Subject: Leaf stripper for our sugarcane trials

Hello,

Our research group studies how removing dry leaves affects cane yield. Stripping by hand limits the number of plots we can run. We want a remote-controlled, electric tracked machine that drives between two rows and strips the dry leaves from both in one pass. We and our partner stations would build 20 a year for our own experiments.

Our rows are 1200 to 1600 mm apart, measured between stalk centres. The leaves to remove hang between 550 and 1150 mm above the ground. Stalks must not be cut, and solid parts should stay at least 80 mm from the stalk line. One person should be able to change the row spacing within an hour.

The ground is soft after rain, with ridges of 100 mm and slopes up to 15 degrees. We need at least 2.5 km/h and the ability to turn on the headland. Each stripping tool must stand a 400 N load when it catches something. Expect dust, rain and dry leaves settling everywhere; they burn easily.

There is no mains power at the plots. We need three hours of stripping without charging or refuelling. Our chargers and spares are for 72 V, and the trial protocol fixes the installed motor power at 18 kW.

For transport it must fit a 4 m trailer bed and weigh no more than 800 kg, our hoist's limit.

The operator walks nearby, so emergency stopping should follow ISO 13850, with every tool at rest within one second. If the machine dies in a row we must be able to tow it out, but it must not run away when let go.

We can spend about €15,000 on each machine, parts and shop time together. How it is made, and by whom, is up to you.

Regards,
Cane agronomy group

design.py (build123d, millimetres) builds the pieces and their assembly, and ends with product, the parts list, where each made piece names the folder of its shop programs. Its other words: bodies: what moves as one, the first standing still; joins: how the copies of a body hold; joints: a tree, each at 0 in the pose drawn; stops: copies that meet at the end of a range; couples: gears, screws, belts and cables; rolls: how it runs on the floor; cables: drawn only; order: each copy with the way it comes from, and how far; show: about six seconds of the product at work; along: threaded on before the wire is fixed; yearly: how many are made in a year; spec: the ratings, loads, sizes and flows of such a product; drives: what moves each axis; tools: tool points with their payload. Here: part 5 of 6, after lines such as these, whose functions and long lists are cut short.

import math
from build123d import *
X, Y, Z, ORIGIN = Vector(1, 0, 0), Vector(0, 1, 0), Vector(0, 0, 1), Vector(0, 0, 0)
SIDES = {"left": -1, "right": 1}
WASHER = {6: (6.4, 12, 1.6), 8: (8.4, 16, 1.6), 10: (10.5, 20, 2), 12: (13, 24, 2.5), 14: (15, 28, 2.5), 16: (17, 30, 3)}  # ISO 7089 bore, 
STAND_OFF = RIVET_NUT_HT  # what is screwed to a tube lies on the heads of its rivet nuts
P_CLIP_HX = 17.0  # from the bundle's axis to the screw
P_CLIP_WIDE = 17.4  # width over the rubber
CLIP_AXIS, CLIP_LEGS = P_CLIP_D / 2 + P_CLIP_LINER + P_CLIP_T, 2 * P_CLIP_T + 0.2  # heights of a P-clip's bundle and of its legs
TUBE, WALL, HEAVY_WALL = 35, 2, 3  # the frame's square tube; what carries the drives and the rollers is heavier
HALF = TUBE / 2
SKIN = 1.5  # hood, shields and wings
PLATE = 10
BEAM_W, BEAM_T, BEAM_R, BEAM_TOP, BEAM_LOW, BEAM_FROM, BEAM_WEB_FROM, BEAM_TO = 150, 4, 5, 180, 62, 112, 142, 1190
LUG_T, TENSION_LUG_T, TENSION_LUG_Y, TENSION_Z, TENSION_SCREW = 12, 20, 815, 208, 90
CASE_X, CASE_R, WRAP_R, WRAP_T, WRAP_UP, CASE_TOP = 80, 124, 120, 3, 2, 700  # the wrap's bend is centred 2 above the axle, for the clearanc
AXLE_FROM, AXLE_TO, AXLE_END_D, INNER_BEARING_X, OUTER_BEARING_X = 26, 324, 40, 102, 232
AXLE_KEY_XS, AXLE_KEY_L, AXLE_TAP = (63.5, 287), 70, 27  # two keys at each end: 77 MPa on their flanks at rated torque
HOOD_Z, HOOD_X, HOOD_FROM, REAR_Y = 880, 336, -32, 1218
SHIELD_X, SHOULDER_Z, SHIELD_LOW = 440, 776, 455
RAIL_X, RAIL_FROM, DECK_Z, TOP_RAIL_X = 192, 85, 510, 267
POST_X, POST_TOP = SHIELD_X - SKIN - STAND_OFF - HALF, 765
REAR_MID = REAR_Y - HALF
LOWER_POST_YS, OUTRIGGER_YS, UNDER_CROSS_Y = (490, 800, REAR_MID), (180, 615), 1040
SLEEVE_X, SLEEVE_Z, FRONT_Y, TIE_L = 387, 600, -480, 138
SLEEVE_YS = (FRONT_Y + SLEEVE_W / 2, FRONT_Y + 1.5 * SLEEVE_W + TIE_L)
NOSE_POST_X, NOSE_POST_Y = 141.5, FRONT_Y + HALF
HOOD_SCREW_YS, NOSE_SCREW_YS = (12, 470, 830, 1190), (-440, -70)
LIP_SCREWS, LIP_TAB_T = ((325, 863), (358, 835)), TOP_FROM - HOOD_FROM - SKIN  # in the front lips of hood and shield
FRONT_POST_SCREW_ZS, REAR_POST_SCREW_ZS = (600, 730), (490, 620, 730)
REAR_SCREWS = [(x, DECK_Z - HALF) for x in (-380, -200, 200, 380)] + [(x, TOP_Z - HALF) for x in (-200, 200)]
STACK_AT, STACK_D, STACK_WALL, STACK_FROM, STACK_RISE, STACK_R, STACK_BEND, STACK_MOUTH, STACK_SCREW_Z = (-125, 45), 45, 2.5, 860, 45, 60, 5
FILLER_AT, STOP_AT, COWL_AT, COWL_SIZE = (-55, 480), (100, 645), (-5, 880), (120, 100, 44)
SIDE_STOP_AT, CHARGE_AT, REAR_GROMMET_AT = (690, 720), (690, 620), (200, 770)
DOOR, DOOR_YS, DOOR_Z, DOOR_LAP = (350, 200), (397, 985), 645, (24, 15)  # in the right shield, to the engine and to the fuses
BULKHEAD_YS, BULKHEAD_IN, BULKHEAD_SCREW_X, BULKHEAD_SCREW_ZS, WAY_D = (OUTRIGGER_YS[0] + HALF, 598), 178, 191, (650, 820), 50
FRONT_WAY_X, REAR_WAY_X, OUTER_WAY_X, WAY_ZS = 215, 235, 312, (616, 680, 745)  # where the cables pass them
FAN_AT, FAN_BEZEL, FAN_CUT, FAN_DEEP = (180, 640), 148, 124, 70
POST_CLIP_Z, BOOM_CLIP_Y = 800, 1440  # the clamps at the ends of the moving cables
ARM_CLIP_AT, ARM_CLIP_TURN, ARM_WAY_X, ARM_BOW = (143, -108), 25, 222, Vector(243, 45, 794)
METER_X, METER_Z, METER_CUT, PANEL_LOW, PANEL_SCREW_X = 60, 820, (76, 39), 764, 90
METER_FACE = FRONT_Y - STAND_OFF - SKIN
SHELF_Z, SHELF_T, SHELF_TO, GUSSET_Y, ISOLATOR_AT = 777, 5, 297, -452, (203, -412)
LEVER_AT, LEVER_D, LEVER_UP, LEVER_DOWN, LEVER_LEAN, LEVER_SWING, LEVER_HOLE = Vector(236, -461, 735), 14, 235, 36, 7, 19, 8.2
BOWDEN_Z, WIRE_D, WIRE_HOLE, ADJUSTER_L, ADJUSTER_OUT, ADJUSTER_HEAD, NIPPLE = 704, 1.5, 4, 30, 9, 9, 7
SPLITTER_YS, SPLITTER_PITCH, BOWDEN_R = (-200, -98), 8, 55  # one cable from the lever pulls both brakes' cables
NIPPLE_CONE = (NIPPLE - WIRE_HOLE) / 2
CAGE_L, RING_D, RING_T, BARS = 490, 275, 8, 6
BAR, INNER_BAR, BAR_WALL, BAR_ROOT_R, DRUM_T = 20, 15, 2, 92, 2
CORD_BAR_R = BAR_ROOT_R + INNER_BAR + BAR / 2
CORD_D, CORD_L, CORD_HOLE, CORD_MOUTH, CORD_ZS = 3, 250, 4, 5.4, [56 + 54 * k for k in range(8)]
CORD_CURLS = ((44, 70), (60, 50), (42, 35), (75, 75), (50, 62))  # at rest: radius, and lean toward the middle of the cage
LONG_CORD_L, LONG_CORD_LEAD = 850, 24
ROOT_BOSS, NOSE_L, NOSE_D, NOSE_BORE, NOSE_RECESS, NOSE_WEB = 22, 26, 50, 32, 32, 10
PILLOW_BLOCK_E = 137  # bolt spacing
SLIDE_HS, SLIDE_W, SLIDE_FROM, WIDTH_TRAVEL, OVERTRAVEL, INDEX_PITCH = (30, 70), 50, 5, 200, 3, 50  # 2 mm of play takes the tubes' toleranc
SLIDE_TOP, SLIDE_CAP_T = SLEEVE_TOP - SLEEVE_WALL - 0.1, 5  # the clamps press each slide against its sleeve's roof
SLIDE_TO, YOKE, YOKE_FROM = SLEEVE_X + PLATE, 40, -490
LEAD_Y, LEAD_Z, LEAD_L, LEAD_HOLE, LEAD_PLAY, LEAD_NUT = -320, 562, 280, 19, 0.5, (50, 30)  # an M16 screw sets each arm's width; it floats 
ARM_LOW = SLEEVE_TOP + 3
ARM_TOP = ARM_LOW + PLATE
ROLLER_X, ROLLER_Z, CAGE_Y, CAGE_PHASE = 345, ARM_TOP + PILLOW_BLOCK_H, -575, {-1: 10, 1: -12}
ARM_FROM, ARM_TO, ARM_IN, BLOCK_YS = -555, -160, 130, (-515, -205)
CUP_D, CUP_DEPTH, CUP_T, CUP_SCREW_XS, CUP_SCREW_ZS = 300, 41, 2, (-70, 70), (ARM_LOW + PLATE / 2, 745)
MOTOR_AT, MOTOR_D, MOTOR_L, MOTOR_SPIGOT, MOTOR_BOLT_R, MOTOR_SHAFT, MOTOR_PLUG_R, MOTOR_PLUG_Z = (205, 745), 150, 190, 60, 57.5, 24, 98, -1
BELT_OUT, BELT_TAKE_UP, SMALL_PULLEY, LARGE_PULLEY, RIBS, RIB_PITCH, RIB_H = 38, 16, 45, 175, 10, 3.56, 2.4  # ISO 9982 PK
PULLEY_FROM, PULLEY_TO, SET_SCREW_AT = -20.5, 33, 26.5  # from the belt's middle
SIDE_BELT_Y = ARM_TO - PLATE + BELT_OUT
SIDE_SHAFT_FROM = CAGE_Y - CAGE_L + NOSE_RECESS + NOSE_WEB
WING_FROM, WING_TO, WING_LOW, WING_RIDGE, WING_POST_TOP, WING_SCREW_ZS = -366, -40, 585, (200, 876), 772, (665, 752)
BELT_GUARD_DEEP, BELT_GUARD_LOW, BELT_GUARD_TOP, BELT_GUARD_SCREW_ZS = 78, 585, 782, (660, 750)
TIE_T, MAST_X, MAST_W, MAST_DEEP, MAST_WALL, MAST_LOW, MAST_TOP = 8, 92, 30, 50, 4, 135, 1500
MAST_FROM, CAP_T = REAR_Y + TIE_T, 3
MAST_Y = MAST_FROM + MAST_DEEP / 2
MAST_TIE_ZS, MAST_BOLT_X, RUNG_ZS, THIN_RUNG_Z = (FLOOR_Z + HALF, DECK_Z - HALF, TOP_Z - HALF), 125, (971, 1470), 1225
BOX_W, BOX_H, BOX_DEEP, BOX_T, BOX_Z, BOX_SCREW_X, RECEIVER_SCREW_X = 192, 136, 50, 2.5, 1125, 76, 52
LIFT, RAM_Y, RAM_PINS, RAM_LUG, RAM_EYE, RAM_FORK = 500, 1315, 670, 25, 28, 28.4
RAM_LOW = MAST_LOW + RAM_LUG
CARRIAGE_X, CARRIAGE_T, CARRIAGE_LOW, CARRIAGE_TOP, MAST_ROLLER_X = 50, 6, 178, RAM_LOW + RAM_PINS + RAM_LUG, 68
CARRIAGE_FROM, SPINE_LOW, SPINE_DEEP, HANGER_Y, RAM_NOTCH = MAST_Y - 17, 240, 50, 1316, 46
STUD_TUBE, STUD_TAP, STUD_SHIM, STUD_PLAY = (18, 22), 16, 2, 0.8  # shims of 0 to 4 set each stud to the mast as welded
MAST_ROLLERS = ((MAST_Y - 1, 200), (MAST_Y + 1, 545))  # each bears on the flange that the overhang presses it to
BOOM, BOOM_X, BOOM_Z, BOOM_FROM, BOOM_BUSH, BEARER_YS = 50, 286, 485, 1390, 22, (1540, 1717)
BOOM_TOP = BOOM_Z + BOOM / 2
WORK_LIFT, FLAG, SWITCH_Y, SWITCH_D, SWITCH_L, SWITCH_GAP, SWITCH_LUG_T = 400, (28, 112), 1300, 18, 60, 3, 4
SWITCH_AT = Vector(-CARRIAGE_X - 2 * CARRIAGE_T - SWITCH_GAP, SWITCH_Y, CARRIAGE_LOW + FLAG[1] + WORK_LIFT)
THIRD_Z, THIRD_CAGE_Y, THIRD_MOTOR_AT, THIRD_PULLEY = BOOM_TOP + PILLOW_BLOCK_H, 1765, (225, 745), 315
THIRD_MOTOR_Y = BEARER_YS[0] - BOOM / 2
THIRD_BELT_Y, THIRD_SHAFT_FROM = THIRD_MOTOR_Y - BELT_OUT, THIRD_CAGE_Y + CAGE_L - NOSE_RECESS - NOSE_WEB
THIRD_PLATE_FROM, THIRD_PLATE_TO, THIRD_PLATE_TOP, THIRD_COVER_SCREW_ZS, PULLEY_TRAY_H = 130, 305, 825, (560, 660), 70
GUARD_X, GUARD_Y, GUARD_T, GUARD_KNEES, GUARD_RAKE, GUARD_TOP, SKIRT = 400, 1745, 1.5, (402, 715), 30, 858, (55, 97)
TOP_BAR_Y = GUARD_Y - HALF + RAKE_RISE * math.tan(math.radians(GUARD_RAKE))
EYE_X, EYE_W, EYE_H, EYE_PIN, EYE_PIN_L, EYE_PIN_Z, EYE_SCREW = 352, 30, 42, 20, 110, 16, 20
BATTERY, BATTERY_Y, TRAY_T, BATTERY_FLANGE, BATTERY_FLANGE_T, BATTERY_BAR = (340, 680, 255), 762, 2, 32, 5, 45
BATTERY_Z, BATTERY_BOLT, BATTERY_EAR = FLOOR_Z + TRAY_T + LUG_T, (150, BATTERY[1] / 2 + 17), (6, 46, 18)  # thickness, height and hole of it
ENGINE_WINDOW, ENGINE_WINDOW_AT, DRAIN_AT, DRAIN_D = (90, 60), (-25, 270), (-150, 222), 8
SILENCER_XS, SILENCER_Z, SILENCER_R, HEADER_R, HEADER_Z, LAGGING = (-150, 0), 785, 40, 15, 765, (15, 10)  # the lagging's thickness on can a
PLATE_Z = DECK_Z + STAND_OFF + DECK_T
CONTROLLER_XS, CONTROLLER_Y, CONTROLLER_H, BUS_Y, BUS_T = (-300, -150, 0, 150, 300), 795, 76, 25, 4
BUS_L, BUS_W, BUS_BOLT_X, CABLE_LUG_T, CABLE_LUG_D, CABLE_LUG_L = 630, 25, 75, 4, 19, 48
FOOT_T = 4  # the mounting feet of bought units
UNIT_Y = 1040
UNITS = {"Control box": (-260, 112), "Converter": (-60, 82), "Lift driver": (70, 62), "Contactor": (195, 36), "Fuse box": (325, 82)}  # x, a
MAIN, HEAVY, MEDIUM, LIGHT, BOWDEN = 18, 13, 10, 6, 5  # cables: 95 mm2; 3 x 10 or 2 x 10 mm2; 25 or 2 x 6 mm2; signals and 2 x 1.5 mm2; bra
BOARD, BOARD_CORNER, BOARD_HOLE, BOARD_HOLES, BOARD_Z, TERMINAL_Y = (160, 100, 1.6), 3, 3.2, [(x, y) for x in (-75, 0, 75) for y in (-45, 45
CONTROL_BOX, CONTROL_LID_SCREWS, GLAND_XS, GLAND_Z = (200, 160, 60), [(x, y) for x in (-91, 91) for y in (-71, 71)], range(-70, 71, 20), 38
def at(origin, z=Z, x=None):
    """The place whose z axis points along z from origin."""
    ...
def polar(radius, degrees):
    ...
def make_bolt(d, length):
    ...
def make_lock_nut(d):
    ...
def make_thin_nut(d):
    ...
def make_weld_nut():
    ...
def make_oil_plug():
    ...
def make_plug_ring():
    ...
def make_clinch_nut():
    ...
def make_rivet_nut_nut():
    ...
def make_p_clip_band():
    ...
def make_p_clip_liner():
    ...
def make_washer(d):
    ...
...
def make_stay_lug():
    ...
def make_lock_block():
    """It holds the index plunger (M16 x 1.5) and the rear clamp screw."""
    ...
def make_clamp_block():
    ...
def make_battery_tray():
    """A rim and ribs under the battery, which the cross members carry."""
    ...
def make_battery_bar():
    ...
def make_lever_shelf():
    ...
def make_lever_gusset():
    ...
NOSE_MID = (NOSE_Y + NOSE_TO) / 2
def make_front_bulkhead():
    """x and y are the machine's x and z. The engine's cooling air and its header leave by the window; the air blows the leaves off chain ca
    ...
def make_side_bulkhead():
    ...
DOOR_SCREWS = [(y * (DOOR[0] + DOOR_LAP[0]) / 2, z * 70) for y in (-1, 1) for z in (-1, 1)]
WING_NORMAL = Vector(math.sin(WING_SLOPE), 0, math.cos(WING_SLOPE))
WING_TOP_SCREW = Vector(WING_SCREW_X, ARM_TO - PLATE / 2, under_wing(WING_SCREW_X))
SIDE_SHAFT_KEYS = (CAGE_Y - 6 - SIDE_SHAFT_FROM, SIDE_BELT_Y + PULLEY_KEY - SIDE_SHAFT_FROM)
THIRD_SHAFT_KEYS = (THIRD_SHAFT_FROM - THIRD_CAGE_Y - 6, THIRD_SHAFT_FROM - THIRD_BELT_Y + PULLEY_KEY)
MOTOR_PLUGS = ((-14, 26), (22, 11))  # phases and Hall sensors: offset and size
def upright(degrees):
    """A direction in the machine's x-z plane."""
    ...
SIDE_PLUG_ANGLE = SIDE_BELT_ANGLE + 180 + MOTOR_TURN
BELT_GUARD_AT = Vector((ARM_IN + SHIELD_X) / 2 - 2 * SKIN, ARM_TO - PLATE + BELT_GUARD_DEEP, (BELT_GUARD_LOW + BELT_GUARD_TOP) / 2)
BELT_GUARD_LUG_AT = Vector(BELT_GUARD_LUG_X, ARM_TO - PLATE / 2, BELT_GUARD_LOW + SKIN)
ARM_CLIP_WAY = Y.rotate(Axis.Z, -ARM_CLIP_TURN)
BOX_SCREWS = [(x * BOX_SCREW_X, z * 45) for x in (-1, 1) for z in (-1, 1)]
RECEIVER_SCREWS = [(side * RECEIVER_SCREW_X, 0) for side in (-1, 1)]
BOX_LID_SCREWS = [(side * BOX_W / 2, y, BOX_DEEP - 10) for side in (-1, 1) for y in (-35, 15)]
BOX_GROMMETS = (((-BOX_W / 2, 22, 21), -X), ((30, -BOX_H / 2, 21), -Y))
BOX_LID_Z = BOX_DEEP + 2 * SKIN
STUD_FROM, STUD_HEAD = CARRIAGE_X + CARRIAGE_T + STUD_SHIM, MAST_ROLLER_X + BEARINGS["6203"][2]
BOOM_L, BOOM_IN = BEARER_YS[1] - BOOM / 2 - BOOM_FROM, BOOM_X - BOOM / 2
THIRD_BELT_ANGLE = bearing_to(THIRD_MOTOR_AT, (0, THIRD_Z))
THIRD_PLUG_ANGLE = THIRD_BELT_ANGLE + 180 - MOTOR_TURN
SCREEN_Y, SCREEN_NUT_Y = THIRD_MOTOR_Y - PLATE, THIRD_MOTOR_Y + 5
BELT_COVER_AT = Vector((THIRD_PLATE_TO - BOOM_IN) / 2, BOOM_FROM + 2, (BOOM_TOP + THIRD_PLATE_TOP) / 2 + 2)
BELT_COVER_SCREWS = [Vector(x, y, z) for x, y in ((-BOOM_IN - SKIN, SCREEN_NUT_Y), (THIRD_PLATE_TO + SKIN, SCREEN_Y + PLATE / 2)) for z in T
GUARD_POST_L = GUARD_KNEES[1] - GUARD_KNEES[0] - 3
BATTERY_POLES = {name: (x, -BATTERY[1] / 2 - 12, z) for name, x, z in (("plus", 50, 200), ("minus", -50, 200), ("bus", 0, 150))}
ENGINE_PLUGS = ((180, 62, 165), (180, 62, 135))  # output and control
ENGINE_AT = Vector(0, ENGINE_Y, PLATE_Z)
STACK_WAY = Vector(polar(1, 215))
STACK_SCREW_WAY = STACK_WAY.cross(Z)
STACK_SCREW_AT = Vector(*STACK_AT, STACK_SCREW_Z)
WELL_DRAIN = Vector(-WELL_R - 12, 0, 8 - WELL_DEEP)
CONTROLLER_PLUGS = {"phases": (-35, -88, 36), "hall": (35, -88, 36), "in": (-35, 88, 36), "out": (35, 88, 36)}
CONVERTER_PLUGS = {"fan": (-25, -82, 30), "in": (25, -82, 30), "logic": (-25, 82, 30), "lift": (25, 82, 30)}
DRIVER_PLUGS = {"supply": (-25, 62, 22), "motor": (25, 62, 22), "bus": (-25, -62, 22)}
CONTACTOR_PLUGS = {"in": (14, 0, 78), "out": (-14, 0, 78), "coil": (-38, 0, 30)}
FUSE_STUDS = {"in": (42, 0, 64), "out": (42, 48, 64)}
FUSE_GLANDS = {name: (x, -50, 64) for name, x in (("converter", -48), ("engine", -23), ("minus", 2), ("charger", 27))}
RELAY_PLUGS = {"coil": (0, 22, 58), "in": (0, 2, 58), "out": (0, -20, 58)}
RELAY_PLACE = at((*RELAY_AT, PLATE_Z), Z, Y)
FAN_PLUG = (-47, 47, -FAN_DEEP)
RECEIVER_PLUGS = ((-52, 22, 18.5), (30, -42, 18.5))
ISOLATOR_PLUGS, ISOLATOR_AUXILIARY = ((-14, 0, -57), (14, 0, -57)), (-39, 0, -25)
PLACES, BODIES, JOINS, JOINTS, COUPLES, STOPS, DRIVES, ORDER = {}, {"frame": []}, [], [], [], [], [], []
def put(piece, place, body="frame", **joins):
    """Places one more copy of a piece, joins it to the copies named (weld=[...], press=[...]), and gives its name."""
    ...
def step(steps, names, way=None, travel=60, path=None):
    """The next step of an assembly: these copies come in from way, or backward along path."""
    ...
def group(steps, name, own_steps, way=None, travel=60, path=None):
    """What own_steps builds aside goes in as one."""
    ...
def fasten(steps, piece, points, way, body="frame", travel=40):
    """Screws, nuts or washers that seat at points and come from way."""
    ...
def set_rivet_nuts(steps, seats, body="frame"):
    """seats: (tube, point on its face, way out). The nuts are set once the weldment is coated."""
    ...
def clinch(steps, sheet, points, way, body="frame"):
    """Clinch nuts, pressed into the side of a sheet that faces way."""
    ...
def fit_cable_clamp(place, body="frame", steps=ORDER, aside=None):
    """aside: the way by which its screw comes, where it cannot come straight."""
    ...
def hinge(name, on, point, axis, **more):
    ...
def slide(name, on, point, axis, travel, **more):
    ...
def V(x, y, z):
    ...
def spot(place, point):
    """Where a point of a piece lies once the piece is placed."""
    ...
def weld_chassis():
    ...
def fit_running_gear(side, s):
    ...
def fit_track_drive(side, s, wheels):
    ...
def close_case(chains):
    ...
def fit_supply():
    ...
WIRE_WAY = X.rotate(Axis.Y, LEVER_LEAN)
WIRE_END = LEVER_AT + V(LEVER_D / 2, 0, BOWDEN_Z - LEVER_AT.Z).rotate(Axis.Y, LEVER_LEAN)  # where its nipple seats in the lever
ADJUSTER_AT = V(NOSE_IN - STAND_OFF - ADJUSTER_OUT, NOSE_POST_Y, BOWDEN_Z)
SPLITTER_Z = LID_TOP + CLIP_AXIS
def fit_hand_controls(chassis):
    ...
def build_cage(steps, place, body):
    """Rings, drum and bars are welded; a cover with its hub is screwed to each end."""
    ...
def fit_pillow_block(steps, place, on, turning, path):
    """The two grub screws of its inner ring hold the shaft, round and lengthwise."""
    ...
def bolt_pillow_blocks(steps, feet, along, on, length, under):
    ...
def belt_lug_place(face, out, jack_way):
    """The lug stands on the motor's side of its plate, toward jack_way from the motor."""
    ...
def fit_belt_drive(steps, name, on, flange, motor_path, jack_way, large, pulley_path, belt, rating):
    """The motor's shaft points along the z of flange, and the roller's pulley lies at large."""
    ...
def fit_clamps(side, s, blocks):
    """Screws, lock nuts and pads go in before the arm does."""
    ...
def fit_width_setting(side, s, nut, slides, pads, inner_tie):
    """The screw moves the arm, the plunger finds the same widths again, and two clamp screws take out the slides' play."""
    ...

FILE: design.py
def fit_side_roller(side, s, chassis):
    """The arm gets its shaft and drive on the bench, and slides into the sleeves as one unit."""
    arm, name, out, x, steps = f"{side} width", f"{side} roller", X * s, s * ROLLER_X, []
    mirrored = lambda v: V(s * v.X, v.Y, v.Z)
    base = step(steps, put("Arm plate", at((0, 0, ARM_LOW + PLATE / 2), Z * s, out), arm))
    yoke = step(steps, put("Arm yoke", at((s * (SLIDE_TO + YOKE / 2), YOKE_FROM, ARM_LOW - YOKE / 2), Y), arm, weld=[base]), -Z)
    cap = step(steps, put("Slide cap", at((s * (SLIDE_TO - SLIDE_CAP_T / 2), SLEEVE_YS[1], SLIDE_TOP - SLIDE_HS[1] / 2), X), arm, weld=[yoke]), -Z)
    slides = [step(steps, put(piece, at((s * SLIDE_FROM, y, SLIDE_TOP - high / 2), out, -Z), arm, weld=[on]), -Z)
              for piece, y, high, on in zip(("Front slide", "Rear slide"), SLEEVE_YS, SLIDE_HS, (yoke, cap))]  # in a jig
    nut = step(steps, put("Width nut", at((s * (CASE_X + TUBE + LEAD_NUT[0] / 2), LEAD_Y, LEAD_Z)), arm, weld=[base]), -Z)
    wall = step(steps, put("Side motor plate", at((0, ARM_TO - PLATE / 2, 0), Y * -s, out), arm, weld=[base]), Z)
    face = V(s * MOTOR_AT[0], ARM_TO - PLATE, MOTOR_AT[1])
    step(steps, put("Belt lug", belt_lug_place(face, Y, out), arm, weld=[wall]), -Y)
    step(steps, put("Belt guard lug", at(mirrored(BELT_GUARD_LUG_AT), -Y), arm, weld=[base]), -Z)
    step(steps, put("Belt shield", at((0, ARM_TO + SKIN / 2, 0), Y * -s, out), arm, weld=[base, wall]), Y)
    post = step(steps, put("Wing post", at((s * POST_X, WING_FROM + HALF, ARM_TOP), Z, out), arm, weld=[base]), Z)
    step(steps, [put("Cup post", at((x + dx, ARM_FROM + PLATE / 2, ARM_TOP), -Y), arm, weld=[base]) for dx in CUP_SCREW_XS], Z)
    set_rivet_nuts(steps, [(post, V(s * (POST_X + HALF), WING_FROM + HALF, z), out) for z in WING_SCREW_ZS], arm)
    key_way, feet = Z.rotate(Axis.Y, CAGE_PHASE[s]), [V(x, y, ARM_TOP) for y in BLOCK_YS]
    for foot, way in zip(feet, (-X, X)):
        fit_pillow_block(steps, at(foot, Z, way), arm, name, [Z * 10, out * 250])
    bolt_pillow_blocks(steps, feet, X, arm, 50, PLATE)
    shaft_place = at((x, SIDE_SHAFT_FROM, ROLLER_Z), Y, key_way)
    step(steps, put("Side shaft", shaft_place, name), -Y, 460)
    step(steps, [put("Key 12x8x40", shaft_place * Pos(0, 0, z), name) for z in SIDE_SHAFT_KEYS], key_way, 20)
    fit_belt_drive(steps, name, arm, at(face, Y, mirrored(upright(SIDE_PLUG_ANGLE))), [Y * -(BELT_OUT + PULLEY_TO + 2), Z * 300], out,
                   ("Roller pulley", at((x, SIDE_BELT_Y, ROLLER_Z), Y, key_way)), [Y * 54], "Side belt", {"rated": 48, "peak": 94, "speed": 4630})
    own, clip = [], at(mirrored(V(*ARM_CLIP_AT, BELT_GUARD_TOP)), Z, mirrored(ARM_CLIP_WAY.cross(Z)))
    clinch(own, step(own, put(f"{side.capitalize()} belt guard", at(mirrored(BELT_GUARD_AT), -Y), arm)), [spot(clip, (P_CLIP_HX, 0, -SKIN))], -Z, arm)
    group(steps, f"{side} belt guard", own, Y, 90)
    fit_cable_clamp(clip, arm, steps)
    fasten(steps, "Screw M6x12", [V(s * (ARM_IN - SKIN), ARM_TO - PLATE / 2, z) for z in BELT_GUARD_SCREW_ZS], -out, arm)
    for piece, below in (("Washer M6", SKIN), ("Screw M6x12", SKIN + WASHER[6][2])):
        fasten(steps, piece, [mirrored(BELT_GUARD_LUG_AT) - Z * below], -Z, arm)
    pads = fit_clamps(side, s, chassis["blocks", s])
    group(ORDER, f"{side} arm", steps, out, SLEEVE_X + 20)
    fit_width_setting(side, s, nut, slides, pads, chassis["tie", s])

    steps, cup = [], at((x, ARM_FROM, ROLLER_Z), -Y)
    floor = step(steps, put("Cup floor", cup, arm))
    step(steps, put("Cup rim", cup * Pos(0, 0, CUP_T) * Rot(0, 0, -90), arm, weld=[floor]), -Y)
    group(ORDER, f"{side} cup", steps, -Y, 500)
    fasten(ORDER, "Screw M6x12", [V(x + dx, ARM_FROM - CUP_T, z) for dx in CUP_SCREW_XS for z in CUP_SCREW_ZS], -Y, arm)
    steps = []
    build_cage(steps, at((x, CAGE_Y, ROLLER_Z), -Y, key_way), name)
    group(ORDER, f"{side} cage", steps, -Y, CAGE_L)
    fasten(ORDER, "Screw M12x35", [V(x, SIDE_SHAFT_FROM - NOSE_WEB, ROLLER_Z)], -Y, name, 100)


FAN_PLACE = at((FAN_AT[0], REAR_Y + STAND_OFF + SKIN, FAN_AT[1]), Y)


def fit_mast():
    step(ORDER, put("Rear panel", at((0, REAR_Y + STAND_OFF + SKIN / 2, 0), -Y)), Y)
    fasten(ORDER, "Screw M6x16", [V(x, REAR_Y + STAND_OFF + SKIN, z) for x, z in REAR_SCREWS], Y)
    step(ORDER, put("Large grommet", at((REAR_GROMMET_AT[0], REAR_Y + STAND_OFF, REAR_GROMMET_AT[1]), Y), snap=["Rear panel-1"]), Y)
    step(ORDER, put("Filter fan", FAN_PLACE, snap=["Rear panel-1"]), Y, FAN_DEEP + 10)
    steps, face = [], lambda z: at((0, REAR_Y + TIE_T / 2, z), -Y)
    foot = step(steps, put("Mast foot", at((0, 0, MAST_LOW - PLATE / 2))))
    uprights = step(steps, [put("Mast upright", at((s * MAST_X, MAST_Y, MAST_LOW), Z, Y * s), weld=[foot]) for s in (-1, 1)], Z)
    step(steps, [put("Ram lug", at((s * (RAM_FORK + TIE_T) / 2, RAM_Y, MAST_LOW), X), weld=[foot]) for s in (-1, 1)], Z)
    rungs = [("Mast tie", z) for z in MAST_TIE_ZS] + [("Mast rung", RUNG_ZS[0]), ("Box plate", BOX_Z), ("Thin rung", THIN_RUNG_Z), ("Top rung", RUNG_ZS[1])]
    step(steps, [put(piece, face(z), weld=uprights) for piece, z in rungs], -Y)
    step(steps, put("Switch lug", at((-MAST_X - SWITCH_LUG_T / 2, SWITCH_Y, SWITCH_AT.Z), X), weld=uprights[:1]), -X)
    step(steps, put("Mast switch", at(SWITCH_AT, -X)), -X, 40)
    for x, way in ((-MAST_X, X), (-MAST_X - SWITCH_LUG_T, -X)):
        fasten(steps, "Mast switch nut", [V(x, SWITCH_Y, SWITCH_AT.Z)], way, travel=35)
    group(ORDER, "mast", steps, Y)
    points = [V(s * MAST_BOLT_X, MAST_FROM, z) for s in (-1, 1) for z in MAST_TIE_ZS]
    fasten(ORDER, "Bolt M10x60", points, Y, travel=65)
    for z in MAST_TIE_ZS:
        step(ORDER, [put("Lock nut M10", at((s * MAST_BOLT_X, REAR_Y - TUBE, z), -Y)) for s in (-1, 1)], path=[Y * -19, Z * (100 if z > DECK_Z else 100 - z)])
    box = at((0, REAR_Y, BOX_Z), -Y)
    steps = []
    base = step(steps, put("Mast box", box))
    for s in (-1, 1):
        clinch(steps, base, [spot(box, (x - s * BOX_T, y, z)) for x, y, z in BOX_LID_SCREWS if x * s > 0], X * -s)
    group(ORDER, "mast box", steps, -Y)
    fasten(ORDER, "Screw M6x10", [spot(box, (x, z, BOX_T)) for x, z in BOX_SCREWS], -Y, travel=60)
    step(ORDER, put("Receiver", box * Pos(0, 0, BOX_T)), -Y)
    fasten(ORDER, "Screw M6x16", [spot(box, (x, z, BOX_T + FOOT_T)) for x, z in RECEIVER_SCREWS], -Y, travel=60)
    for point, way in BOX_GROMMETS:
        place = box * at(point, -way)
        step(ORDER, put("Small grommet", place, snap=[base]), place.position - spot(place, Z), 20)
    step(ORDER, put("Mast box lid", box * Pos(0, 0, BOX_LID_Z) * Rot(0, 180, 0)), -Y)
    for s in (-1, 1):
        fasten(ORDER, "Screw M6x10", [spot(box, (x + s * SKIN, y, z)) for x, y, z in BOX_LID_SCREWS if x * s > 0], X * s)


def fit_head():
    head, name, steps = "lift", "third roller", []

    def pin_ram(z, body):
        reach = RAM_FORK / 2 + TIE_T
        fasten(ORDER, "Bolt M12x60", [V(reach, RAM_Y, z)], X, body, 100)
        fasten(ORDER, "Lock nut M12", [V(-reach, RAM_Y, z)], -X, body, 60)

    def weld(piece, place, to, way=Z, travel=60):
        return step(steps, put(piece, place, head, weld=to), way if steps else None, travel)

    cross = weld("Boom cross", at((-BOOM_X - BOOM / 2, BOOM_FROM - BOOM / 2, BOOM_Z), X, Z), [])
    cheeks = [weld("Carriage plate", at((s * (CARRIAGE_X + CARRIAGE_T / 2), 0, 0), X), [cross], -Y) for s in (-1, 1)]
    spine = weld("Carriage spine", at((0, CARRIAGE_FROM + SPINE_DEEP / 2, SPINE_LOW)), cheeks, -Y)
    weld("Carriage shelf", at(Z * (BOOM_TOP - CARRIAGE_T / 2)), [spine, cross, *cheeks], -Y, 120)
    weld("Switch flag", at((-CARRIAGE_X - 1.5 * CARRIAGE_T, SWITCH_Y, CARRIAGE_LOW + FLAG[1] / 2), X), cheeks[:1], -X)
    crosshead = []
    top = step(crosshead, put("Crosshead", at((0, RAM_Y, CARRIAGE_TOP + PLATE / 2)), head, weld=cheeks))
    step(crosshead, [put("Ram lug", at((s * (RAM_FORK + TIE_T) / 2, RAM_Y, CARRIAGE_TOP), X, -Y), head, weld=[top]) for s in (-1, 1)], -Z)
    group(steps, "crosshead", crosshead, Z)
    booms = [weld(f"{side.capitalize()} boom", at((s * BOOM_X, BOOM_FROM, BOOM_Z), Y), [cross], Y) for side, s in SIDES.items()]
    bearers = [weld(piece, at((-half, y, BOOM_Z), X, Z), booms) for piece, half, y in zip(("Front bearer", "Rear bearer"), (BOOM_IN, GUARD_X - TUBE), BEARER_YS)]
    step(steps, [put("Boom bush", at((s * PILLOW_BLOCK_E / 2, y, BOOM_TOP - BOOM)), head, weld=[on]) for on, y in zip(bearers, BEARER_YS) for s in (-1, 1)], Z)
    weld("Pulley cover", at((0, (BOOM_FROM + THIRD_MOTOR_Y) / 2, BOOM_TOP - BOOM - PULLEY_TRAY_H)), [cross, bearers[0]], -Z)
    face, jack_way = V(THIRD_MOTOR_AT[0], THIRD_MOTOR_Y, THIRD_MOTOR_AT[1]), upright(THIRD_BELT_ANGLE)
    wall = weld("Third motor plate", at((0, THIRD_MOTOR_Y - PLATE / 2, 0), -Y), [booms[1], bearers[0]])
    weld("Belt lug", belt_lug_place(face, -Y, jack_way), [wall], Y)
    own = []
    screen = step(own, put("Belt screen", at(ORIGIN), head, weld=[wall, bearers[0]]))
    clinch(own, screen, [V(SKIN - BOOM_IN, SCREEN_NUT_Y, z) for z in THIRD_COVER_SCREW_ZS], X, head)
    group(steps, "belt screen", own, -X)
    posts, rakers, rake = [], [], Z.rotate(Axis.X, -GUARD_RAKE)
    for s in (-1, 1):
        knee = V(s * (GUARD_X - HALF), GUARD_Y - HALF, GUARD_KNEES[1])
        posts.append(weld("Guard post", at(knee - Z * GUARD_POST_L, Z, Y), bearers[1:], X * s))
        rakers.append(weld("Guard raker", at(knee, rake, rake.cross(X)), posts[-1:], X * s))
    weld("Guard", at(ORIGIN), posts + rakers, Y, 100)
    bar = weld("Guard bar", at((-GUARD_X, TOP_BAR_Y, GUARD_TOP - HALF), X), rakers)
    for s in (-1, 1):
        weld("Lifting eye", at((s * EYE_X, TOP_BAR_Y, GUARD_TOP)), [bar])
    set_rivet_nuts(steps, [(booms[1], V(BOOM_X + BOOM / 2, BOOM_CLIP_Y, BOOM_Z), X)], head)
    for s in (-1, 1):
        step(steps, put("Lifting pin", at((s * EYE_X, TOP_BAR_Y, GUARD_TOP + EYE_PIN_Z), X), head), X * s, 90)
        fasten(steps, f"Screw M10x{EYE_SCREW}", [V(s * EYE_X, TOP_BAR_Y, GUARD_TOP + EYE_PIN_Z + EYE_PIN / 2 + EYE_SCREW)], Z, head)
        for k, (y, z) in enumerate(MAST_ROLLERS):
            roller, place, own = f"{'left' if s < 0 else 'right'} mast roller {k + 1}", at((0, y, z), X * s), []
            step(own, put("Roller stud", place, head))
            tread, _ = step(own, [put("Mast bearing outer", place * Pos(0, 0, MAST_ROLLER_X), roller), put("Mast bearing inner", place * Pos(0, 0, MAST_ROLLER_X), head)], X * -s, 30)
            step(own, put("Stud spacer", place * Pos(0, 0, STUD_FROM), head), X * -s, 20)
            fasten(steps, "Stud shim", [V(s * (STUD_FROM - STUD_SHIM), y, z)], X * s, head, 30)
            group(steps, roller, own, X * s, 30)
            fasten(steps, "Bolt M10x22", [V(s * CARRIAGE_X, y, z)], X * -s, head, 25)
            hinge(roller, head, V(s * MAST_ROLLER_X, y, z), X)
            COUPLES.append({"follows": roller, "drive": head, "between": [tread, f"Mast upright-{1 if s < 0 else 2}"], "friction": True})
    ram, rod = step(ORDER, [put("Lift ram", at((0, RAM_Y, RAM_LOW))), put("Lift rod", at((0, RAM_Y, RAM_LOW)), head)], Z, 100)
    pin_ram(RAM_LOW, "frame")
    group(ORDER, "head", steps, Z, MAST_TOP - CARRIAGE_LOW + 20)
    pin_ram(RAM_LOW + RAM_PINS, head)
    fit_cable_clamp(at((BOOM_X + BOOM / 2 + STAND_OFF, BOOM_CLIP_Y, BOOM_Z + P_CLIP_HX), X, -Z), head)
    steps = []
    clinch(steps, step(steps, put("Mast cap", at(ORIGIN))), [V(0, MAST_Y, MAST_TOP)], -Z)
    group(ORDER, "mast cap", steps, -Y, 70)
    fasten(ORDER, "Screw M6x10", [V(s * 40, REAR_Y - CAP_T, RUNG_ZS[1]) for s in (-1, 1)], -Y)
    fasten(ORDER, "Aerial", [V(0, MAST_Y, MAST_TOP + CAP_T)], Z)
    slide(head, "frame", V(0, RAM_Y, RAM_LOW + RAM_PINS), Z, LIFT)
    DRIVES.append({"joint": head, "by": [ram, rod], "rated": 2000, "peak": 2000, "speed": 15, "brake": True})

    feet = [V(0, y, BOOM_TOP) for y in BEARER_YS]
    for foot, way in zip(feet, (-X, X)):
        fit_pillow_block(ORDER, at(foot, Z, way), head, name, [Z * 120])
    bolt_pillow_blocks(ORDER, feet, X, head, 90, BOOM)
    shaft_place = at((0, THIRD_SHAFT_FROM, THIRD_Z), -Y, X)
    step(ORDER, put("Third shaft", shaft_place, name), Y, 320)
    for z, path in zip(THIRD_SHAFT_KEYS, ([X * 6, Y * 60], [X * 20])):
        step(ORDER, put("Key 12x8x40", shaft_place * Pos(0, 0, z), name), path=path)
    fit_belt_drive(ORDER, name, head, at(face, -Y, upright(THIRD_PLUG_ANGLE)), [Y * 5, upright(THIRD_PLUG_ANGLE + 90) * 300], jack_way,
                   ("Third pulley", at((0, THIRD_BELT_Y, THIRD_Z), -Y, X)), [Y * -58, Z * 500], "Third belt", {"rated": 85, "peak": 170, "speed": 2570})
    step(ORDER, put("Belt cover", at(BELT_COVER_AT, Y), head), Z, 330)
    for s in (-1, 1):
        fasten(ORDER, "Screw M6x12", [p for p in BELT_COVER_SCREWS if p.X * s > 0], X * s, head)
    steps = []
    build_cage(steps, at((0, THIRD_CAGE_Y, THIRD_Z), Y, X), name)
    group(ORDER, "third cage", steps, Y, CAGE_L)
    fasten(ORDER, "Screw M12x35", [V(0, THIRD_SHAFT_FROM + NOSE_WEB, THIRD_Z)], Y, name, 100)


def fit_stop_button(steps, name, point, out):
    place = at(point, out)
    body, head = step(steps, [put("Stop button", place), put("Stop button head", place, name)], out)
    fasten(steps, "Stop button nut", [point - out * SKIN], -out, travel=60)
    slide(name, "frame", point, -out, 5, holds_by=[body, head])


def fit_covers():
    steps = []
    panel = step(steps, put("Meter panel", at((0, FRONT_Y - STAND_OFF, 0))))
    for s in (-1, 1):
        place = at((s * METER_X, METER_FACE, METER_Z), -Y)
        step(steps, [meter := put("Meter", place, snap=[panel]), put("Meter display", place, glue=[meter])], -Y, 40)  # it comes with its window stuck in
    group(ORDER, "meter panel", steps, -Y)
    fasten(ORDER, "Screw M6x16", [V(s * PANEL_SCREW_X, METER_FACE, NOSE_RAIL_Z) for s in (-1, 1)], -Y)
    step(ORDER, put("Left shield", at(ORIGIN)), -X, 220)
    steps = []
    screws = [V(SHIELD_X, middle + y, DOOR_Z + z) for middle in DOOR_YS for y, z in DOOR_SCREWS]
    clinch(steps, step(steps, put("Right shield", at(ORIGIN))), [p - X * SKIN for p in screws], -X)
    fit_stop_button(steps, "side stop", V(SHIELD_X, *SIDE_STOP_AT), X)
    fasten(steps, "Charge socket", [V(SHIELD_X, *CHARGE_AT)], X)
    fasten(steps, "Charge socket nut", [V(SHIELD_X - SKIN, *CHARGE_AT)], -X, travel=50)
    group(ORDER, "right shield", steps, X, 220)
    step(ORDER, [put(piece, at((SHIELD_X + SKIN / 2, y, DOOR_Z), X)) for piece, y in zip(("Engine door", "Fuse door"), DOOR_YS)], X)
    fasten(ORDER, "Screw M6x10", [p + X * SKIN for p in screws], X)
    for s in (-1, 1):
        fasten(ORDER, "Screw M6x16", [V(s * SHIELD_X, y, z) for y, zs in ((HALF, FRONT_POST_SCREW_ZS), (REAR_MID, REAR_POST_SCREW_ZS)) for z in zs], X * s)
    steps = []
    hood = step(steps, put("Hood", at(Z * HOOD_Z)))
    step(steps, put("Air cowl", at((*COWL_AT, HOOD_Z + COWL_SIZE[2]), -Z), weld=[hood]), Z)
    fit_stop_button(steps, "hood stop", V(*STOP_AT, HOOD_Z), Z)
    group(ORDER, "hood", steps, Z, 80)
    fasten(ORDER, "Screw M6x20", [V(s * TOP_RAIL_X, y, HOOD_Z) for s in (-1, 1) for y in HOOD_SCREW_YS], Z)
    fasten(ORDER, "Screw M6x10", [V(s * x, HOOD_FROM, z) for s in (-1, 1) for x, z in LIP_SCREWS], -Y, travel=15)
    step(ORDER, [put(piece, at((*STACK_AT, STACK_FROM), Z, STACK_WAY)) for piece in ("Exhaust pipe", "Pipe jacket")], Z, 90)
    fasten(ORDER, "Screw M6x20", [STACK_SCREW_AT + STACK_SCREW_WAY * (STACK_D / 2 + LAGGING[1])], STACK_SCREW_WAY)
    step(ORDER, put("Nose hood", at((0, NOSE_MID, HOOD_Z), -Z)), Z)
    fasten(ORDER, "Screw M6x16", [V(s * NOSE_POST_X, y, HOOD_Z) for s in (-1, 1) for y in NOSE_SCREW_YS], Z)
    for side, s in SIDES.items():
        arm, normal = f"{side} width", V(s * WING_NORMAL.X, 0, WING_NORMAL.Z)
        step(ORDER, put(f"{side.capitalize()} wing", at(ORIGIN), arm), V(s, 0, 1), 200)
        fasten(ORDER, "Screw M6x16", [V(s * SHIELD_X, WING_FROM + HALF, z) for z in WING_SCREW_ZS], X * s, arm)
        fasten(ORDER, "Screw M6x10", [V(s * WING_TOP_SCREW.X, WING_TOP_SCREW.Y, WING_TOP_SCREW.Z) + normal * SKIN], normal, arm)


CAGES, MOTORS = {}, {}
CHASSIS = weld_chassis()
close_case([fit_track_drive(side_name, sign, fit_running_gear(side_name, sign)) for side_name, sign in SIDES.items()])
fit_supply()
fit_hand_controls(CHASSIS)
for side_name, sign in SIDES.items():
    fit_side_roller(side_name, sign, CHASSIS)
fit_mast()
fit_head()
fit_covers()


# ================================================================ Cords and wiring
# The fixed runs are tied to the frame every 300 mm, and the loops to arms and head hang free between their clamps
CABLES = []
FREE, BOW = None, "bow"  # a corner of a free loop, which takes its own curve; a point that such a loop passes at rest


def lead(d, finish, *corners, radius=None):
    """A cable from plug to plug through corners, each rounded to 3.3 diameters. A corner is a point on the frame, or (body, point)."""
    bodies, points = zip(*[corner if isinstance(corner, tuple) else ("frame", corner) for corner in corners])
    ways = [(b - a).normalized() for a, b in zip(points, points[1:])]
    through = [(bodies[0], points[0], ways[0])]
    for body, point, before, after in zip(bodies[1:], points[1:], ways, ways[1:]):
        reach = (radius or 3.3 * d) * math.tan(math.radians(before.get_angle(after)) / 2)
        if body is BOW:
            through.append(("frame", point, (before + after).normalized()))
        elif body is not FREE:
            through += [(body, point - before * reach, before), (body, point + after * reach, after)][:2 if reach > 0.1 else 1]
    through.append((bodies[-1], points[-1], ways[-1]))
    CABLES.append({"d": d, "finish": finish, "through": [[body, list(point), list(way)] for body, point, way in through]})


def lay_cord(body, place, marks):
    CABLES.append({"d": CORD_D, "finish": "#ecebe0 plastic", "through": [[body, list(spot(place, p)), list(spot(place, way) - place.position)] for p, way in marks]})


def cord(body, hole, curl, lean):
    """It is knotted behind its bar, and at rest keeps the curl of the reel."""
    turn, marks = (CORD_L - BAR - 2 * CORD_D) / curl, [(V(0, -BAR / 2 - CORD_D, 0), Y)]
    count, side = max(4, math.ceil(turn / 1.4)), X.rotate(Axis.Y, lean)
    for angle in (turn * k / count for k in range(count + 1)):
        sin, cos = math.sin(angle), math.cos(angle)
        marks.append((side * (curl * (1 - cos)) + Y * (BAR / 2 + CORD_D + curl * sin), side * sin + Y * cos))
    lay_cord(body, hole, marks)


def long_cord(body, row):
    """It is knotted behind its bar, which lies at +x of row, and wound once round the cage."""
    wound, count = CORD_BAR_R + BAR / 2 + CORD_D, 8
    turn, marks = math.degrees((LONG_CORD_L - BAR / 2 - CORD_D) / wound), [(V(CORD_BAR_R, side * (BAR / 2 + CORD_D), 0), Y) for side in (-1, 1)]
    for angle in (turn * k / count for k in range(1, count + 1)):
        marks.append((V(*polar(wound, angle), LONG_CORD_LEAD * angle / 360), V(*polar(1, angle + 90), LONG_CORD_LEAD / (math.tau * wound))))
    lay_cord(body, row, marks)


def thread_cords(body, cage):
    """Nylon cords in every other hole, staggered from bar to bar. The third roller's long ones keep away from its guard."""
    for bar in range(BARS):
        for row, z in enumerate(CORD_ZS[bar % 2::2]):
            place = cage * Rot(0, 0, 360 * bar / BARS) * Pos(0, 0, z)
            curl, lean = CORD_CURLS[(2 * bar + row) % len(CORD_CURLS)]
            if body != "third roller":
                cord(body, place * Pos(CORD_BAR_R, 0, 0), curl, -lean if z < CAGE_L / 2 else lean)
            elif row:
                long_cord(body, place)


def plug(unit, point):
    """Where a socket of a unit on the equipment plate lies."""
    return V(UNITS[unit][0], UNIT_Y, PLATE_Z) + Vector(point)


FRONT_GLANDS = ("left brake", "drives", "right brake", "meters", "battery", "engine", "charge socket", "charge relay")
REAR_GLANDS = ("mast switch", "ram height", "side stop", "hood stop", "contactor", "isolator", "receiver", "24 V in")
GLANDS = {name: (x, side) for side, names in ((-1, FRONT_GLANDS), (1, REAR_GLANDS)) for x, name in zip(GLAND_XS, names)}


def gland(name, beyond=25):
    """So far outside a gland of the control box."""
    x, side = GLANDS[name]
    return plug("Control box", (x, side * (CONTROL_BOX[1] / 2 + 13 + beyond), GLAND_Z))


def terminal(name):
    """From the board's terminal up to the inside of its gland."""
    x, side = GLANDS[name]
    return [plug("Control box", (x, side * (TERMINAL_Y + out), z)) for out, z in ((0, BOARD_Z + 10), (16, GLAND_Z))]


def drive_plug(k, name):
    return V(CONTROLLER_XS[k], CONTROLLER_Y, PLATE_Z) + Vector(CONTROLLER_PLUGS[name])


def bus_lug(side):
    """The mouth of the main cable's lug."""
    return V(side * BUS_BOLT_X, CONTROLLER_Y + side * (BUS_Y + CABLE_LUG_L), PLATE_Z + CONTROLLER_H + BUS_T + CABLE_LUG_D / 2)


def pole(name):
    return V(0, BATTERY_Y, BATTERY_Z) + Vector(BATTERY_POLES[name])


def level(point, z):
    return V(point.X, point.Y, z)


def through_front(x, z):
    """The straight through a grommet of the front bulkhead, going rearward."""
    return [V(x, BULKHEAD_YS[0] + y, z) for y in (-45, 45)]


def through_rear(x, z, after=45):
    return [V(x, BULKHEAD_YS[1] + y, z) for y in (-45, after)]


def from_gland(name, z):
    """From the board out through a gland, and up to the height of the lead's run."""
    return [*terminal(name), gland(name), level(gland(name), z)]


def into_fuse_box(name, z):
    end = plug("Fuse box", FUSE_GLANDS[name])
    return [level(end, z), end]


ISOLATOR_ON = V(*ISOLATOR_AT, SHELF_Z)
TRACK_WAY_Z, ENGINE_WAY_Z, UPPER_WAY_Z = WAY_ZS

def wire_supply():
    inner, outer = (ISOLATOR_ON + Vector(p) for p in ISOLATOR_PLUGS)
    fuse_in, fuse_out = (plug("Fuse box", p) for p in FUSE_STUDS.values())
    live, switched, coil = (plug("Contactor", p) for p in CONTACTOR_PLUGS.values())
    plus, minus, top, lug = pole("plus"), pole("minus"), UPPER_WAY_Z, bus_lug(-1)
    lead(MAIN, BLACK, plus, V(plus.X, 160, plus.Z), V(plus.X, 160, top), V(plus.X, -150, top), V(plus.X, -290, 660), V(plus.X, inner.Y, 660), level(inner, 660), inner)
    lead(MAIN, BLACK, outer, level(outer, 641), V(75, outer.Y, 641), V(75, -290, 641), V(75, -150, top), V(75, 20, top), *through_front(FRONT_WAY_X, top), *through_rear(REAR_WAY_X, top, 120),
         level(fuse_in, top) - Y * 150, level(fuse_in, top), fuse_in)
    lead(MAIN, RED, fuse_out, level(fuse_out, 660), level(live, 660), live)
    lead(MAIN, RED, switched, level(switched, 730), level(bus_lug(1), 730) + Y * 62, bus_lug(1) + Y * 62, bus_lug(1))
    lead(MAIN, BLACK, minus, V(minus.X, 285, minus.Z), V(minus.X, 285, 570), V(-275, 285, 570), *through_rear(-REAR_WAY_X, ENGINE_WAY_Z, 62), lug - Y * 62, lug)
    screw = V(CONTROLLER_XS[-1], CONTROLLER_Y - BUS_Y, PLATE_Z + CONTROLLER_H + BUS_T + MEDIUM / 2 + 1)
    lead(MEDIUM, BLACK, screw, screw + X * 52, V(335, 900, 625), *into_fuse_box("minus", 625))
    power, control = (ENGINE_AT + Vector(p) for p in ENGINE_PLUGS)
    lead(HEAVY, BLACK, power, power + Y * 30, *through_rear(REAR_WAY_X, ENGINE_WAY_Z + 6, 250), *into_fuse_box("engine", ENGINE_WAY_Z + 6))
    lead(LIGHT, GREY_SHEATH, *from_gland("engine", ENGINE_WAY_Z - 12), *through_rear(REAR_WAY_X, ENGINE_WAY_Z - 12, 100)[::-1], control + Y * 30, control)
    socket = V(SHIELD_X - 35, *CHARGE_AT)
    pilot, (relay_coil, relay_in, relay_out) = socket + Z * 9, (spot(RELAY_PLACE, p) for p in RELAY_PLUGS.values())
    lead(MEDIUM, BLACK, socket, socket - X * 35, V(socket.X - 35, 860, 645), level(relay_in, 645), relay_in)
    lead(MEDIUM, BLACK, relay_out, level(relay_out, 620), V(250, UNIT_Y - 25, 630), *into_fuse_box("charger", 640))
    lead(LIGHT, YELLOW, *from_gland("charge socket", 660), V(330, pilot.Y, 660), pilot - X * 30, pilot)
    lead(LIGHT, BLACK, *from_gland("charge relay", 625), V(-90, 918, 625), level(relay_coil, 625), relay_coil)
    inlet, logic, lift, fan = (plug("Converter", CONVERTER_PLUGS[name]) for name in ("in", "logic", "lift", "fan"))
    lead(LIGHT, BLACK, *into_fuse_box("converter", 610)[::-1], level(inlet, 610) - Y * 25, inlet - Y * 25, inlet)
    lead(LIGHT, BLACK, *terminal("24 V in"), gland("24 V in"), logic + Y * 36, logic)
    driver, blower = plug("Lift driver", DRIVER_PLUGS["supply"]), spot(FAN_PLACE, FAN_PLUG)
    lead(LIGHT, BLACK, lift, lift + Y * 30, driver + Y * 50, driver)
    lead(LIGHT, BLACK, fan, fan - Y * 25, level(fan, 640) - Y * 25, V(40, blower.Y - 30, 640), blower - Y * 30, blower)
    lead(LIGHT, BLACK, *from_gland("contactor", 610), level(gland("contactor", -20), 610), level(coil, 610) - X * 28, coil - X * 28, coil)
    bus = pole("bus")
    lead(LIGHT, GREY_SHEATH, *from_gland("battery", 700), *through_rear(-REAR_WAY_X, top)[::-1], V(-320, 255, 545), V(bus.X, 255, 545), V(bus.X, 255, bus.Z), bus)
    drain = V(*FILLER_AT, HOOD_Z - SKIN) + WELL_DRAIN
    lead(DRAIN_D, BLACK, drain, drain - X * 74, V(drain.X - 74, DRAIN_AT[1], 780), V(drain.X - 74, DRAIN_AT[1], 600), V(*DRAIN_AT, 550), V(*DRAIN_AT, BEAM_TOP))  # the filler well's hose


BUNDLE = (-3, 6.5)  # a motor's two cables, side by side in a clamp


def motor_cables():
    """Of a roller motor: the controller's plug, the cable's size and sheath, its socket on the motor, and its place in the clamps."""
    return zip(("phases", "hall"), (HEAVY, LIGHT), (ORANGE_SHEATH, GREY_SHEATH), [(MOTOR_PLUG_R, offset, MOTOR_PLUG_Z) for offset, _ in MOTOR_PLUGS], BUNDLE)


def wire_motors():
    for side, s, track, roller in (("left", -1, 1, 0), ("right", 1, 3, 4)):
        flange = MOTORS[f"{side} track"]
        start, end = spot(flange, GEAR_PLUGS["phases"][0]), drive_plug(track, "phases")
        lead(HEAVY, ORANGE_SHEATH, start, through_front(start.X, start.Z)[1], *through_rear(s * REAR_WAY_X, start.Z), end - Y * 42, end)
        start, end = spot(flange, GEAR_PLUGS["hall"][0]), drive_plug(track, "hall")
        lead(LIGHT, GREY_SHEATH, start, through_front(start.X, start.Z)[1], *through_rear(s * REAR_WAY_X, start.Z, 24), V(end.X, BULKHEAD_YS[1] + 34, start.Z), end - Y * 22, end)
        brake = spot(flange, GEAR_PLUGS["brake"][0])
        lead(LIGHT, BLACK, *from_gland(f"{side} brake", 645), V(s * (REAR_WAY_X + 16), 720, 645), *through_rear(s * (REAR_WAY_X + 16), TRACK_WAY_Z)[::-1], *through_front(s * (FRONT_WAY_X + 16), TRACK_WAY_Z)[::-1],
             V(brake.X, BULKHEAD_YS[0] - 45, brake.Z), brake)
        arm, flange, way = f"{side} width", MOTORS[f"{side} roller"], V(s * ARM_CLIP_WAY.X, ARM_CLIP_WAY.Y, 0)
        for name, d, finish, socket, shift in motor_cables():
            start, end, lift = spot(flange, socket), drive_plug(roller, name), Z * (s * shift)
            held, fixed = V(s * ARM_CLIP_AT[0], ARM_CLIP_AT[1], BELT_GUARD_TOP + CLIP_AXIS) + lift, V(s * (TOP_IN - STAND_OFF - CLIP_AXIS), OUTRIGGER_YS[0], POST_CLIP_Z) + lift
            on_arm = start, start + Y * (2.4 * d), held - way * (72 if d == LIGHT and s < 0 else 105), held + way * (P_CLIP_WIDE / 2)
            bow, rear = V(s * ARM_BOW.X, ARM_BOW.Y, ARM_BOW.Z) + lift, through_rear(s * OUTER_WAY_X, UPPER_WAY_Z + lift.Z, 45 if d == HEAVY else 45 + 26 * s)
            lead(d, finish, *[(arm, p) for p in on_arm], (BOW, bow), fixed - Y * (P_CLIP_WIDE / 2), fixed + Y * 65, *rear, end - Y * 45, end)
    for name, d, finish, socket, shift in motor_cables():
        start, end, (x, z) = spot(MOTORS["third roller"], socket), drive_plug(2, name), REAR_GROMMET_AT
        drop, loop = 1530 - 2 * shift, 1290 + shift
        held = V(BOOM_X + BOOM / 2 + STAND_OFF + CLIP_AXIS + shift, loop + 50, BOOM_Z + P_CLIP_HX)
        lead(d, finish, *[("lift", p) for p in (start, V(start.X, drop, start.Z), V(held.X, drop, held.Z), held)], (FREE, held - Y * 50), (FREE, V(x + shift, loop, z)),
             V(x + shift, loop - 50, z), V(x + shift, 1000, z), level(end, z) - Y * 48, end - Y * 48, end)
    start, ram = plug("Lift driver", DRIVER_PLUGS["motor"]), V(23, RAM_Y + 46, RAM_LOW + 140)
    lead(LIGHT, BLACK, start, V(start.X, REAR_Y - TUBE - 9, start.Z), V(108, REAR_Y - TUBE - 9, ram.Z), V(108, ram.Y, ram.Z), ram)
    gap = REAR_Y - TUBE - 9
    for name, x, z, way in (("ram height", -108, 540, [V(-108, gap, ram.Z), V(-108, ram.Y, ram.Z), V(-ram.X, ram.Y, ram.Z)]),
                            ("mast switch", -150, 530, [V(-150, gap, 440), V(-150, SWITCH_Y, 440), SWITCH_AT - X * 85, SWITCH_AT - X * SWITCH_L])):
        out = gland(name)
        lead(LIGHT, GREY_SHEATH, *terminal(name), V(out.X, gap, out.Z), V(out.X + 30, gap, z), V(x, gap, z), *way)


def wire_brake_release():
    lead(WIRE_D, "bright steel", ("brake lever", WIRE_END + WIRE_WAY * (NIPPLE - NIPPLE_CONE)), ("brake lever", WIRE_END - WIRE_WAY * (LEVER_D / 2)), ADJUSTER_AT + X * ADJUSTER_L)
    lead(BOWDEN, BLACK, ADJUSTER_AT - X * 3, V(0, ADJUSTER_AT.Y, BOWDEN_Z), V(0, SPLITTER_YS[0] - 40, SPLITTER_Z), V(0, SPLITTER_YS[0] + 6, SPLITTER_Z), radius=BOWDEN_R)
    for side, s in SIDES.items():
        start, end = V(s * SPLITTER_PITCH / 2, SPLITTER_YS[1] - 6, SPLITTER_Z), spot(MOTORS[f"{side} track"], BRAKE_RELEASE)
        lead(BOWDEN, BLACK, start, start + Y * 72, V(s * 130, end.Y - 2, SPLITTER_Z), end - X * (s * 60), end, radius=BOWDEN_R)


def wire_signals():
    lead(LIGHT, GREY_SHEATH, *terminal("drives"), gland("drives", 15), drive_plug(0, "in") + Y * 15, drive_plug(0, "in"))
    for k in range(4):
        lead(LIGHT, GREY_SHEATH, drive_plug(k, "out"), drive_plug(k, "out") + Y * 24, drive_plug(k + 1, "in") + Y * 24, drive_plug(k + 1, "in"))
    end = plug("Lift driver", DRIVER_PLUGS["bus"])
    lead(LIGHT, GREY_SHEATH, drive_plug(4, "out"), drive_plug(4, "out") + Y * 42, end - Y * 53, end)
    forward = lambda x: [*through_rear(REAR_WAY_X + x, UPPER_WAY_Z + 14)[::-1], *through_front(FRONT_WAY_X + x, UPPER_WAY_Z + 14)[::-1]]  # above the main cable
    left, right = (V(s * METER_X, METER_FACE + 24, METER_Z) for s in (-1, 1))
    lead(LIGHT, GREY_SHEATH, *from_gland("meters", 740), *forward(-7), V(right.X + 15, 40, METER_Z), right + X * 15)
    lead(LIGHT, GREY_SHEATH, left + X * 15, left + V(15, 30, 0), right + V(-15, 30, 0), right - X * 15)
    hood, side, auxiliary = V(*STOP_AT, HOOD_Z - 47), V(SHIELD_X - 47, *SIDE_STOP_AT), ISOLATOR_ON + Vector(ISOLATOR_AUXILIARY)
    lead(LIGHT, YELLOW, *from_gland("hood stop", 810), level(hood, 810), hood)
    lead(LIGHT, YELLOW, *from_gland("side stop", 825), level(side, 825) - X * 28, side - X * 28, side)
    lead(LIGHT, YELLOW, *from_gland("isolator", 797), V(REAR_WAY_X + 7, 720, 797), *forward(7), V(55, 20, 785), V(55, -330, 785), V(55, auxiliary.Y, auxiliary.Z), auxiliary)
    box, (x, z) = PLACES["Mast box"][0], REAR_GROMMET_AT
    aerial, bus = (spot(box, Vector(p) + Z * BOX_T) for p in RECEIVER_PLUGS)
    lead(LIGHT, BLACK, *from_gland("receiver", z + 14), V(x, gland("receiver").Y, z + 14), V(x, MAST_Y, z + 14), V(MAST_X + 5, MAST_Y, z + 14),
         V(MAST_X + 5, MAST_Y, 965), V(MAST_X + 5, bus.Y, 1010), level(bus, 1025), bus)
    lead(4, BLACK, aerial, V(-114, aerial.Y, aerial.Z), V(-114, aerial.Y, 1240), V(8 - MAST_X, REAR_Y + 3, 1290), V(8 - MAST_X, REAR_Y + 3, 1410), V(-40, REAR_Y + 3, 1415), V(0, MAST_Y, 1430), V(0, MAST_Y, MAST_TOP - 5))


RED, BLACK, YELLOW, GREY_SHEATH, ORANGE_SHEATH = (f"{colour} rubber" for colour in ("#8c1c18", "black", "#c9a81e", "#3c3d40", "#b5541a"))
wire_supply()
wire_motors()
wire_brake_release()
wire_signals()
for roller_name, cage_place in CAGES.items():
    thread_cords(roller_name, cage_place)


def copies(piece, shape):
    return [place * shape for place in PLACES[piece]]


if __name__ == "__main__":
    assembly = Compound(children=[
        *copies("Cross member", make_cross_member()),  # Cross member
        *copies("Front cross", make_front_cross()),  # Front cross
        *copies("Axle cheek", make_axle_cheek()),  # Axle cheek
        *copies("Axle bracket", make_axle_bracket()),  # Axle bracket
        *copies("Weld nut", make_weld_nut()),  # Weld nut
        *copies("Lower rail", make_lower_rail()),  # Lower rail
        *copies("Under cross", make_under_cross()),  # Under cross
        *copies("Lower cross", make_lower_cross()),  # Lower cross
        *copies("Battery tray", make_battery_tray()),  # Battery tray
        *copies("Battery bar", make_battery_bar()),  # Battery bar
        *copies("Track beam", make_track_beam()),  # Track beam
        *copies("Beam strut", make_beam_strut()),  # Beam strut
        *copies("Top bracket", make_top_bracket()),  # Top bracket
        *copies("Tension lug", make_tension_lug()),  # Tension lug
        *copies("Lashing loop", make_lashing_loop()),  # Lashing loop
        *copies("Case wrap", make_case_wrap()),  # Case wrap
        *copies("Clinch nut", make_clinch_nut()),  # Clinch nut
        *copies("Case side", make_case_side()),  # Case side
        *copies("Case rim", make_case_rim()),  # Case rim
        *copies("Stay lug", make_stay_lug()),  # Stay lug
        *copies("Case stub", make_case_stub()),  # Case stub
        *copies("Jack lug", make_jack_lug()),  # Jack lug
        *copies("Lower post", make_lower_post()),  # Lower post
        *copies("Rear cross", make_rear_cross()),  # Rear cross
        *copies("Deck cross", make_deck_cross()),  # Deck cross
        *copies("Inner rail", make_inner_rail()),  # Inner rail
        *copies("Outrigger", make_outrigger()),  # Outrigger
        *copies("Side rail", make_side_rail()),  # Side rail
        *copies("Front post", make_front_post()),  # Front post
        *copies("Rear post", make_rear_post()),  # Rear post
        *copies("Clip post", make_clip_post()),  # Clip post
        *copies("Side bulkhead", make_side_bulkhead()),  # Side bulkhead
        *copies("Front bulkhead", make_front_bulkhead()),  # Front bulkhead
        *copies("Top post", make_top_post()),  # Top post
        *copies("Top rail", make_top_rail()),  # Top rail
        *copies("Lip tab", make_lip_tab()),  # Lip tab
        *copies("Top front cross", make_top_front_cross()),  # Top front cross
        *copies("Top rear cross", make_top_rear_cross()),  # Top rear cross
        *copies("Mast bush", make_mast_bush()),  # Mast bush
        *copies("Tie", make_tie()),  # Tie
        *copies("Rear sleeve", make_rear_sleeve()),  # Rear sleeve
        *copies("Front sleeve", make_front_sleeve()),  # Front sleeve
        *copies("Stay", make_stay()),  # Stay
        *copies("Lock block", make_lock_block()),  # Lock block
        *copies("Clamp block", make_clamp_block()),  # Clamp block
        *copies("Nose post", make_nose_post()),  # Nose post
        *copies("Lever post", make_lever_post()),  # Lever post
        *copies("Nose rail", make_nose_rail()),  # Nose rail
        *copies("Nose cross", make_nose_cross()),  # Nose cross
        *copies("Lever gusset", make_lever_gusset()),  # Lever gusset
        *copies("Lever shelf", make_lever_shelf()),  # Lever shelf
        *copies("Rivet nut", make_rivet_nut_nut()),  # Rivet nut
        *copies("P-clip band", make_p_clip_band()),  # P-clip band
        *copies("P-clip liner", make_p_clip_liner()),  # P-clip liner
        *copies("Washer M6", make_washer(6)),  # Washer M6
        *copies("Cap screw M6x20", make_cap_screw(6, 20)),  # Cap screw M6x20
        *copies("Idler saddle", make_idler_saddle()),  # Idler saddle
        *copies("Push plate", make_push_plate()),  # Push plate
        *copies("Washer M10", make_washer(10)),  # Washer M10
        *copies("Bolt M10x25", make_bolt(10, 25)),  # Bolt M10x25
        *copies("Lock nut M10", make_lock_nut(10)),  # Lock nut M10
        *copies("Tension screw", make_bolt(16, TENSION_SCREW)),  # Tension screw
        *copies("Road wheel", make_road_wheel()),  # Road wheel
        *copies("Wheel bearing outer", make_outer_ring("6204")),  # Wheel bearing outer
        *copies("Wheel bearing inner", make_inner_ring("6204")),  # Wheel bearing inner
        *copies("Wheel axle", make_wheel_axle()),  # Wheel axle
        *copies("Wheel circlip", make_circlip(WHEEL_AXLE_D)),  # Wheel circlip
        *copies("Wheel seal", make_wheel_seal()),  # Wheel seal
        *copies("Bolt M12x25", make_bolt(12, 25)),  # Bolt M12x25
        *copies("Idler hub", make_idler_hub()),  # Idler hub
        *copies("Idler disc", make_idler_disc()),  # Idler disc
        *copies("Chain wheel", make_chain_wheel()),  # Chain wheel
        *copies("Axle housing", make_axle_housing()),  # Axle housing
        *copies("Drive axle", make_drive_axle()),  # Drive axle
        *copies("Axle bearing outer", make_outer_ring("6208")),  # Axle bearing outer
        *copies("Axle bearing inner", make_inner_ring("6208")),  # Axle bearing inner
        *copies("Axle seal", make_axle_seal()),  # Axle seal
        *copies("Bolt M10x22", make_bolt(10, 22)),  # Bolt M10x22
        *copies("Circlip", make_circlip(AXLE_END_D)),  # Circlip
        *copies("Key 12x8x70", make_key(AXLE_END_D, AXLE_KEY_L)),  # Key 12x8x70
        *copies("Set screw M8x8", make_set_screw(8)),  # Set screw M8x8
        *copies("Washer M12", make_washer(12)),  # Washer M12
        *copies("Bolt M12x22", make_bolt(12, 22)),  # Bolt M12x22
        *copies("Plug ring", make_plug_ring()),  # Plug ring
        *copies("Oil plug", make_oil_plug()),  # Oil plug
        *copies("Screw M10x35", make_cap_screw(10, 35)),  # Screw M10x35
        *copies("Thin nut M16", make_thin_nut(16)),  # Thin nut M16
        *copies("Sprocket hub", make_sprocket_hub()),  # Sprocket hub
        *copies("Sprocket", make_sprocket()),  # Sprocket
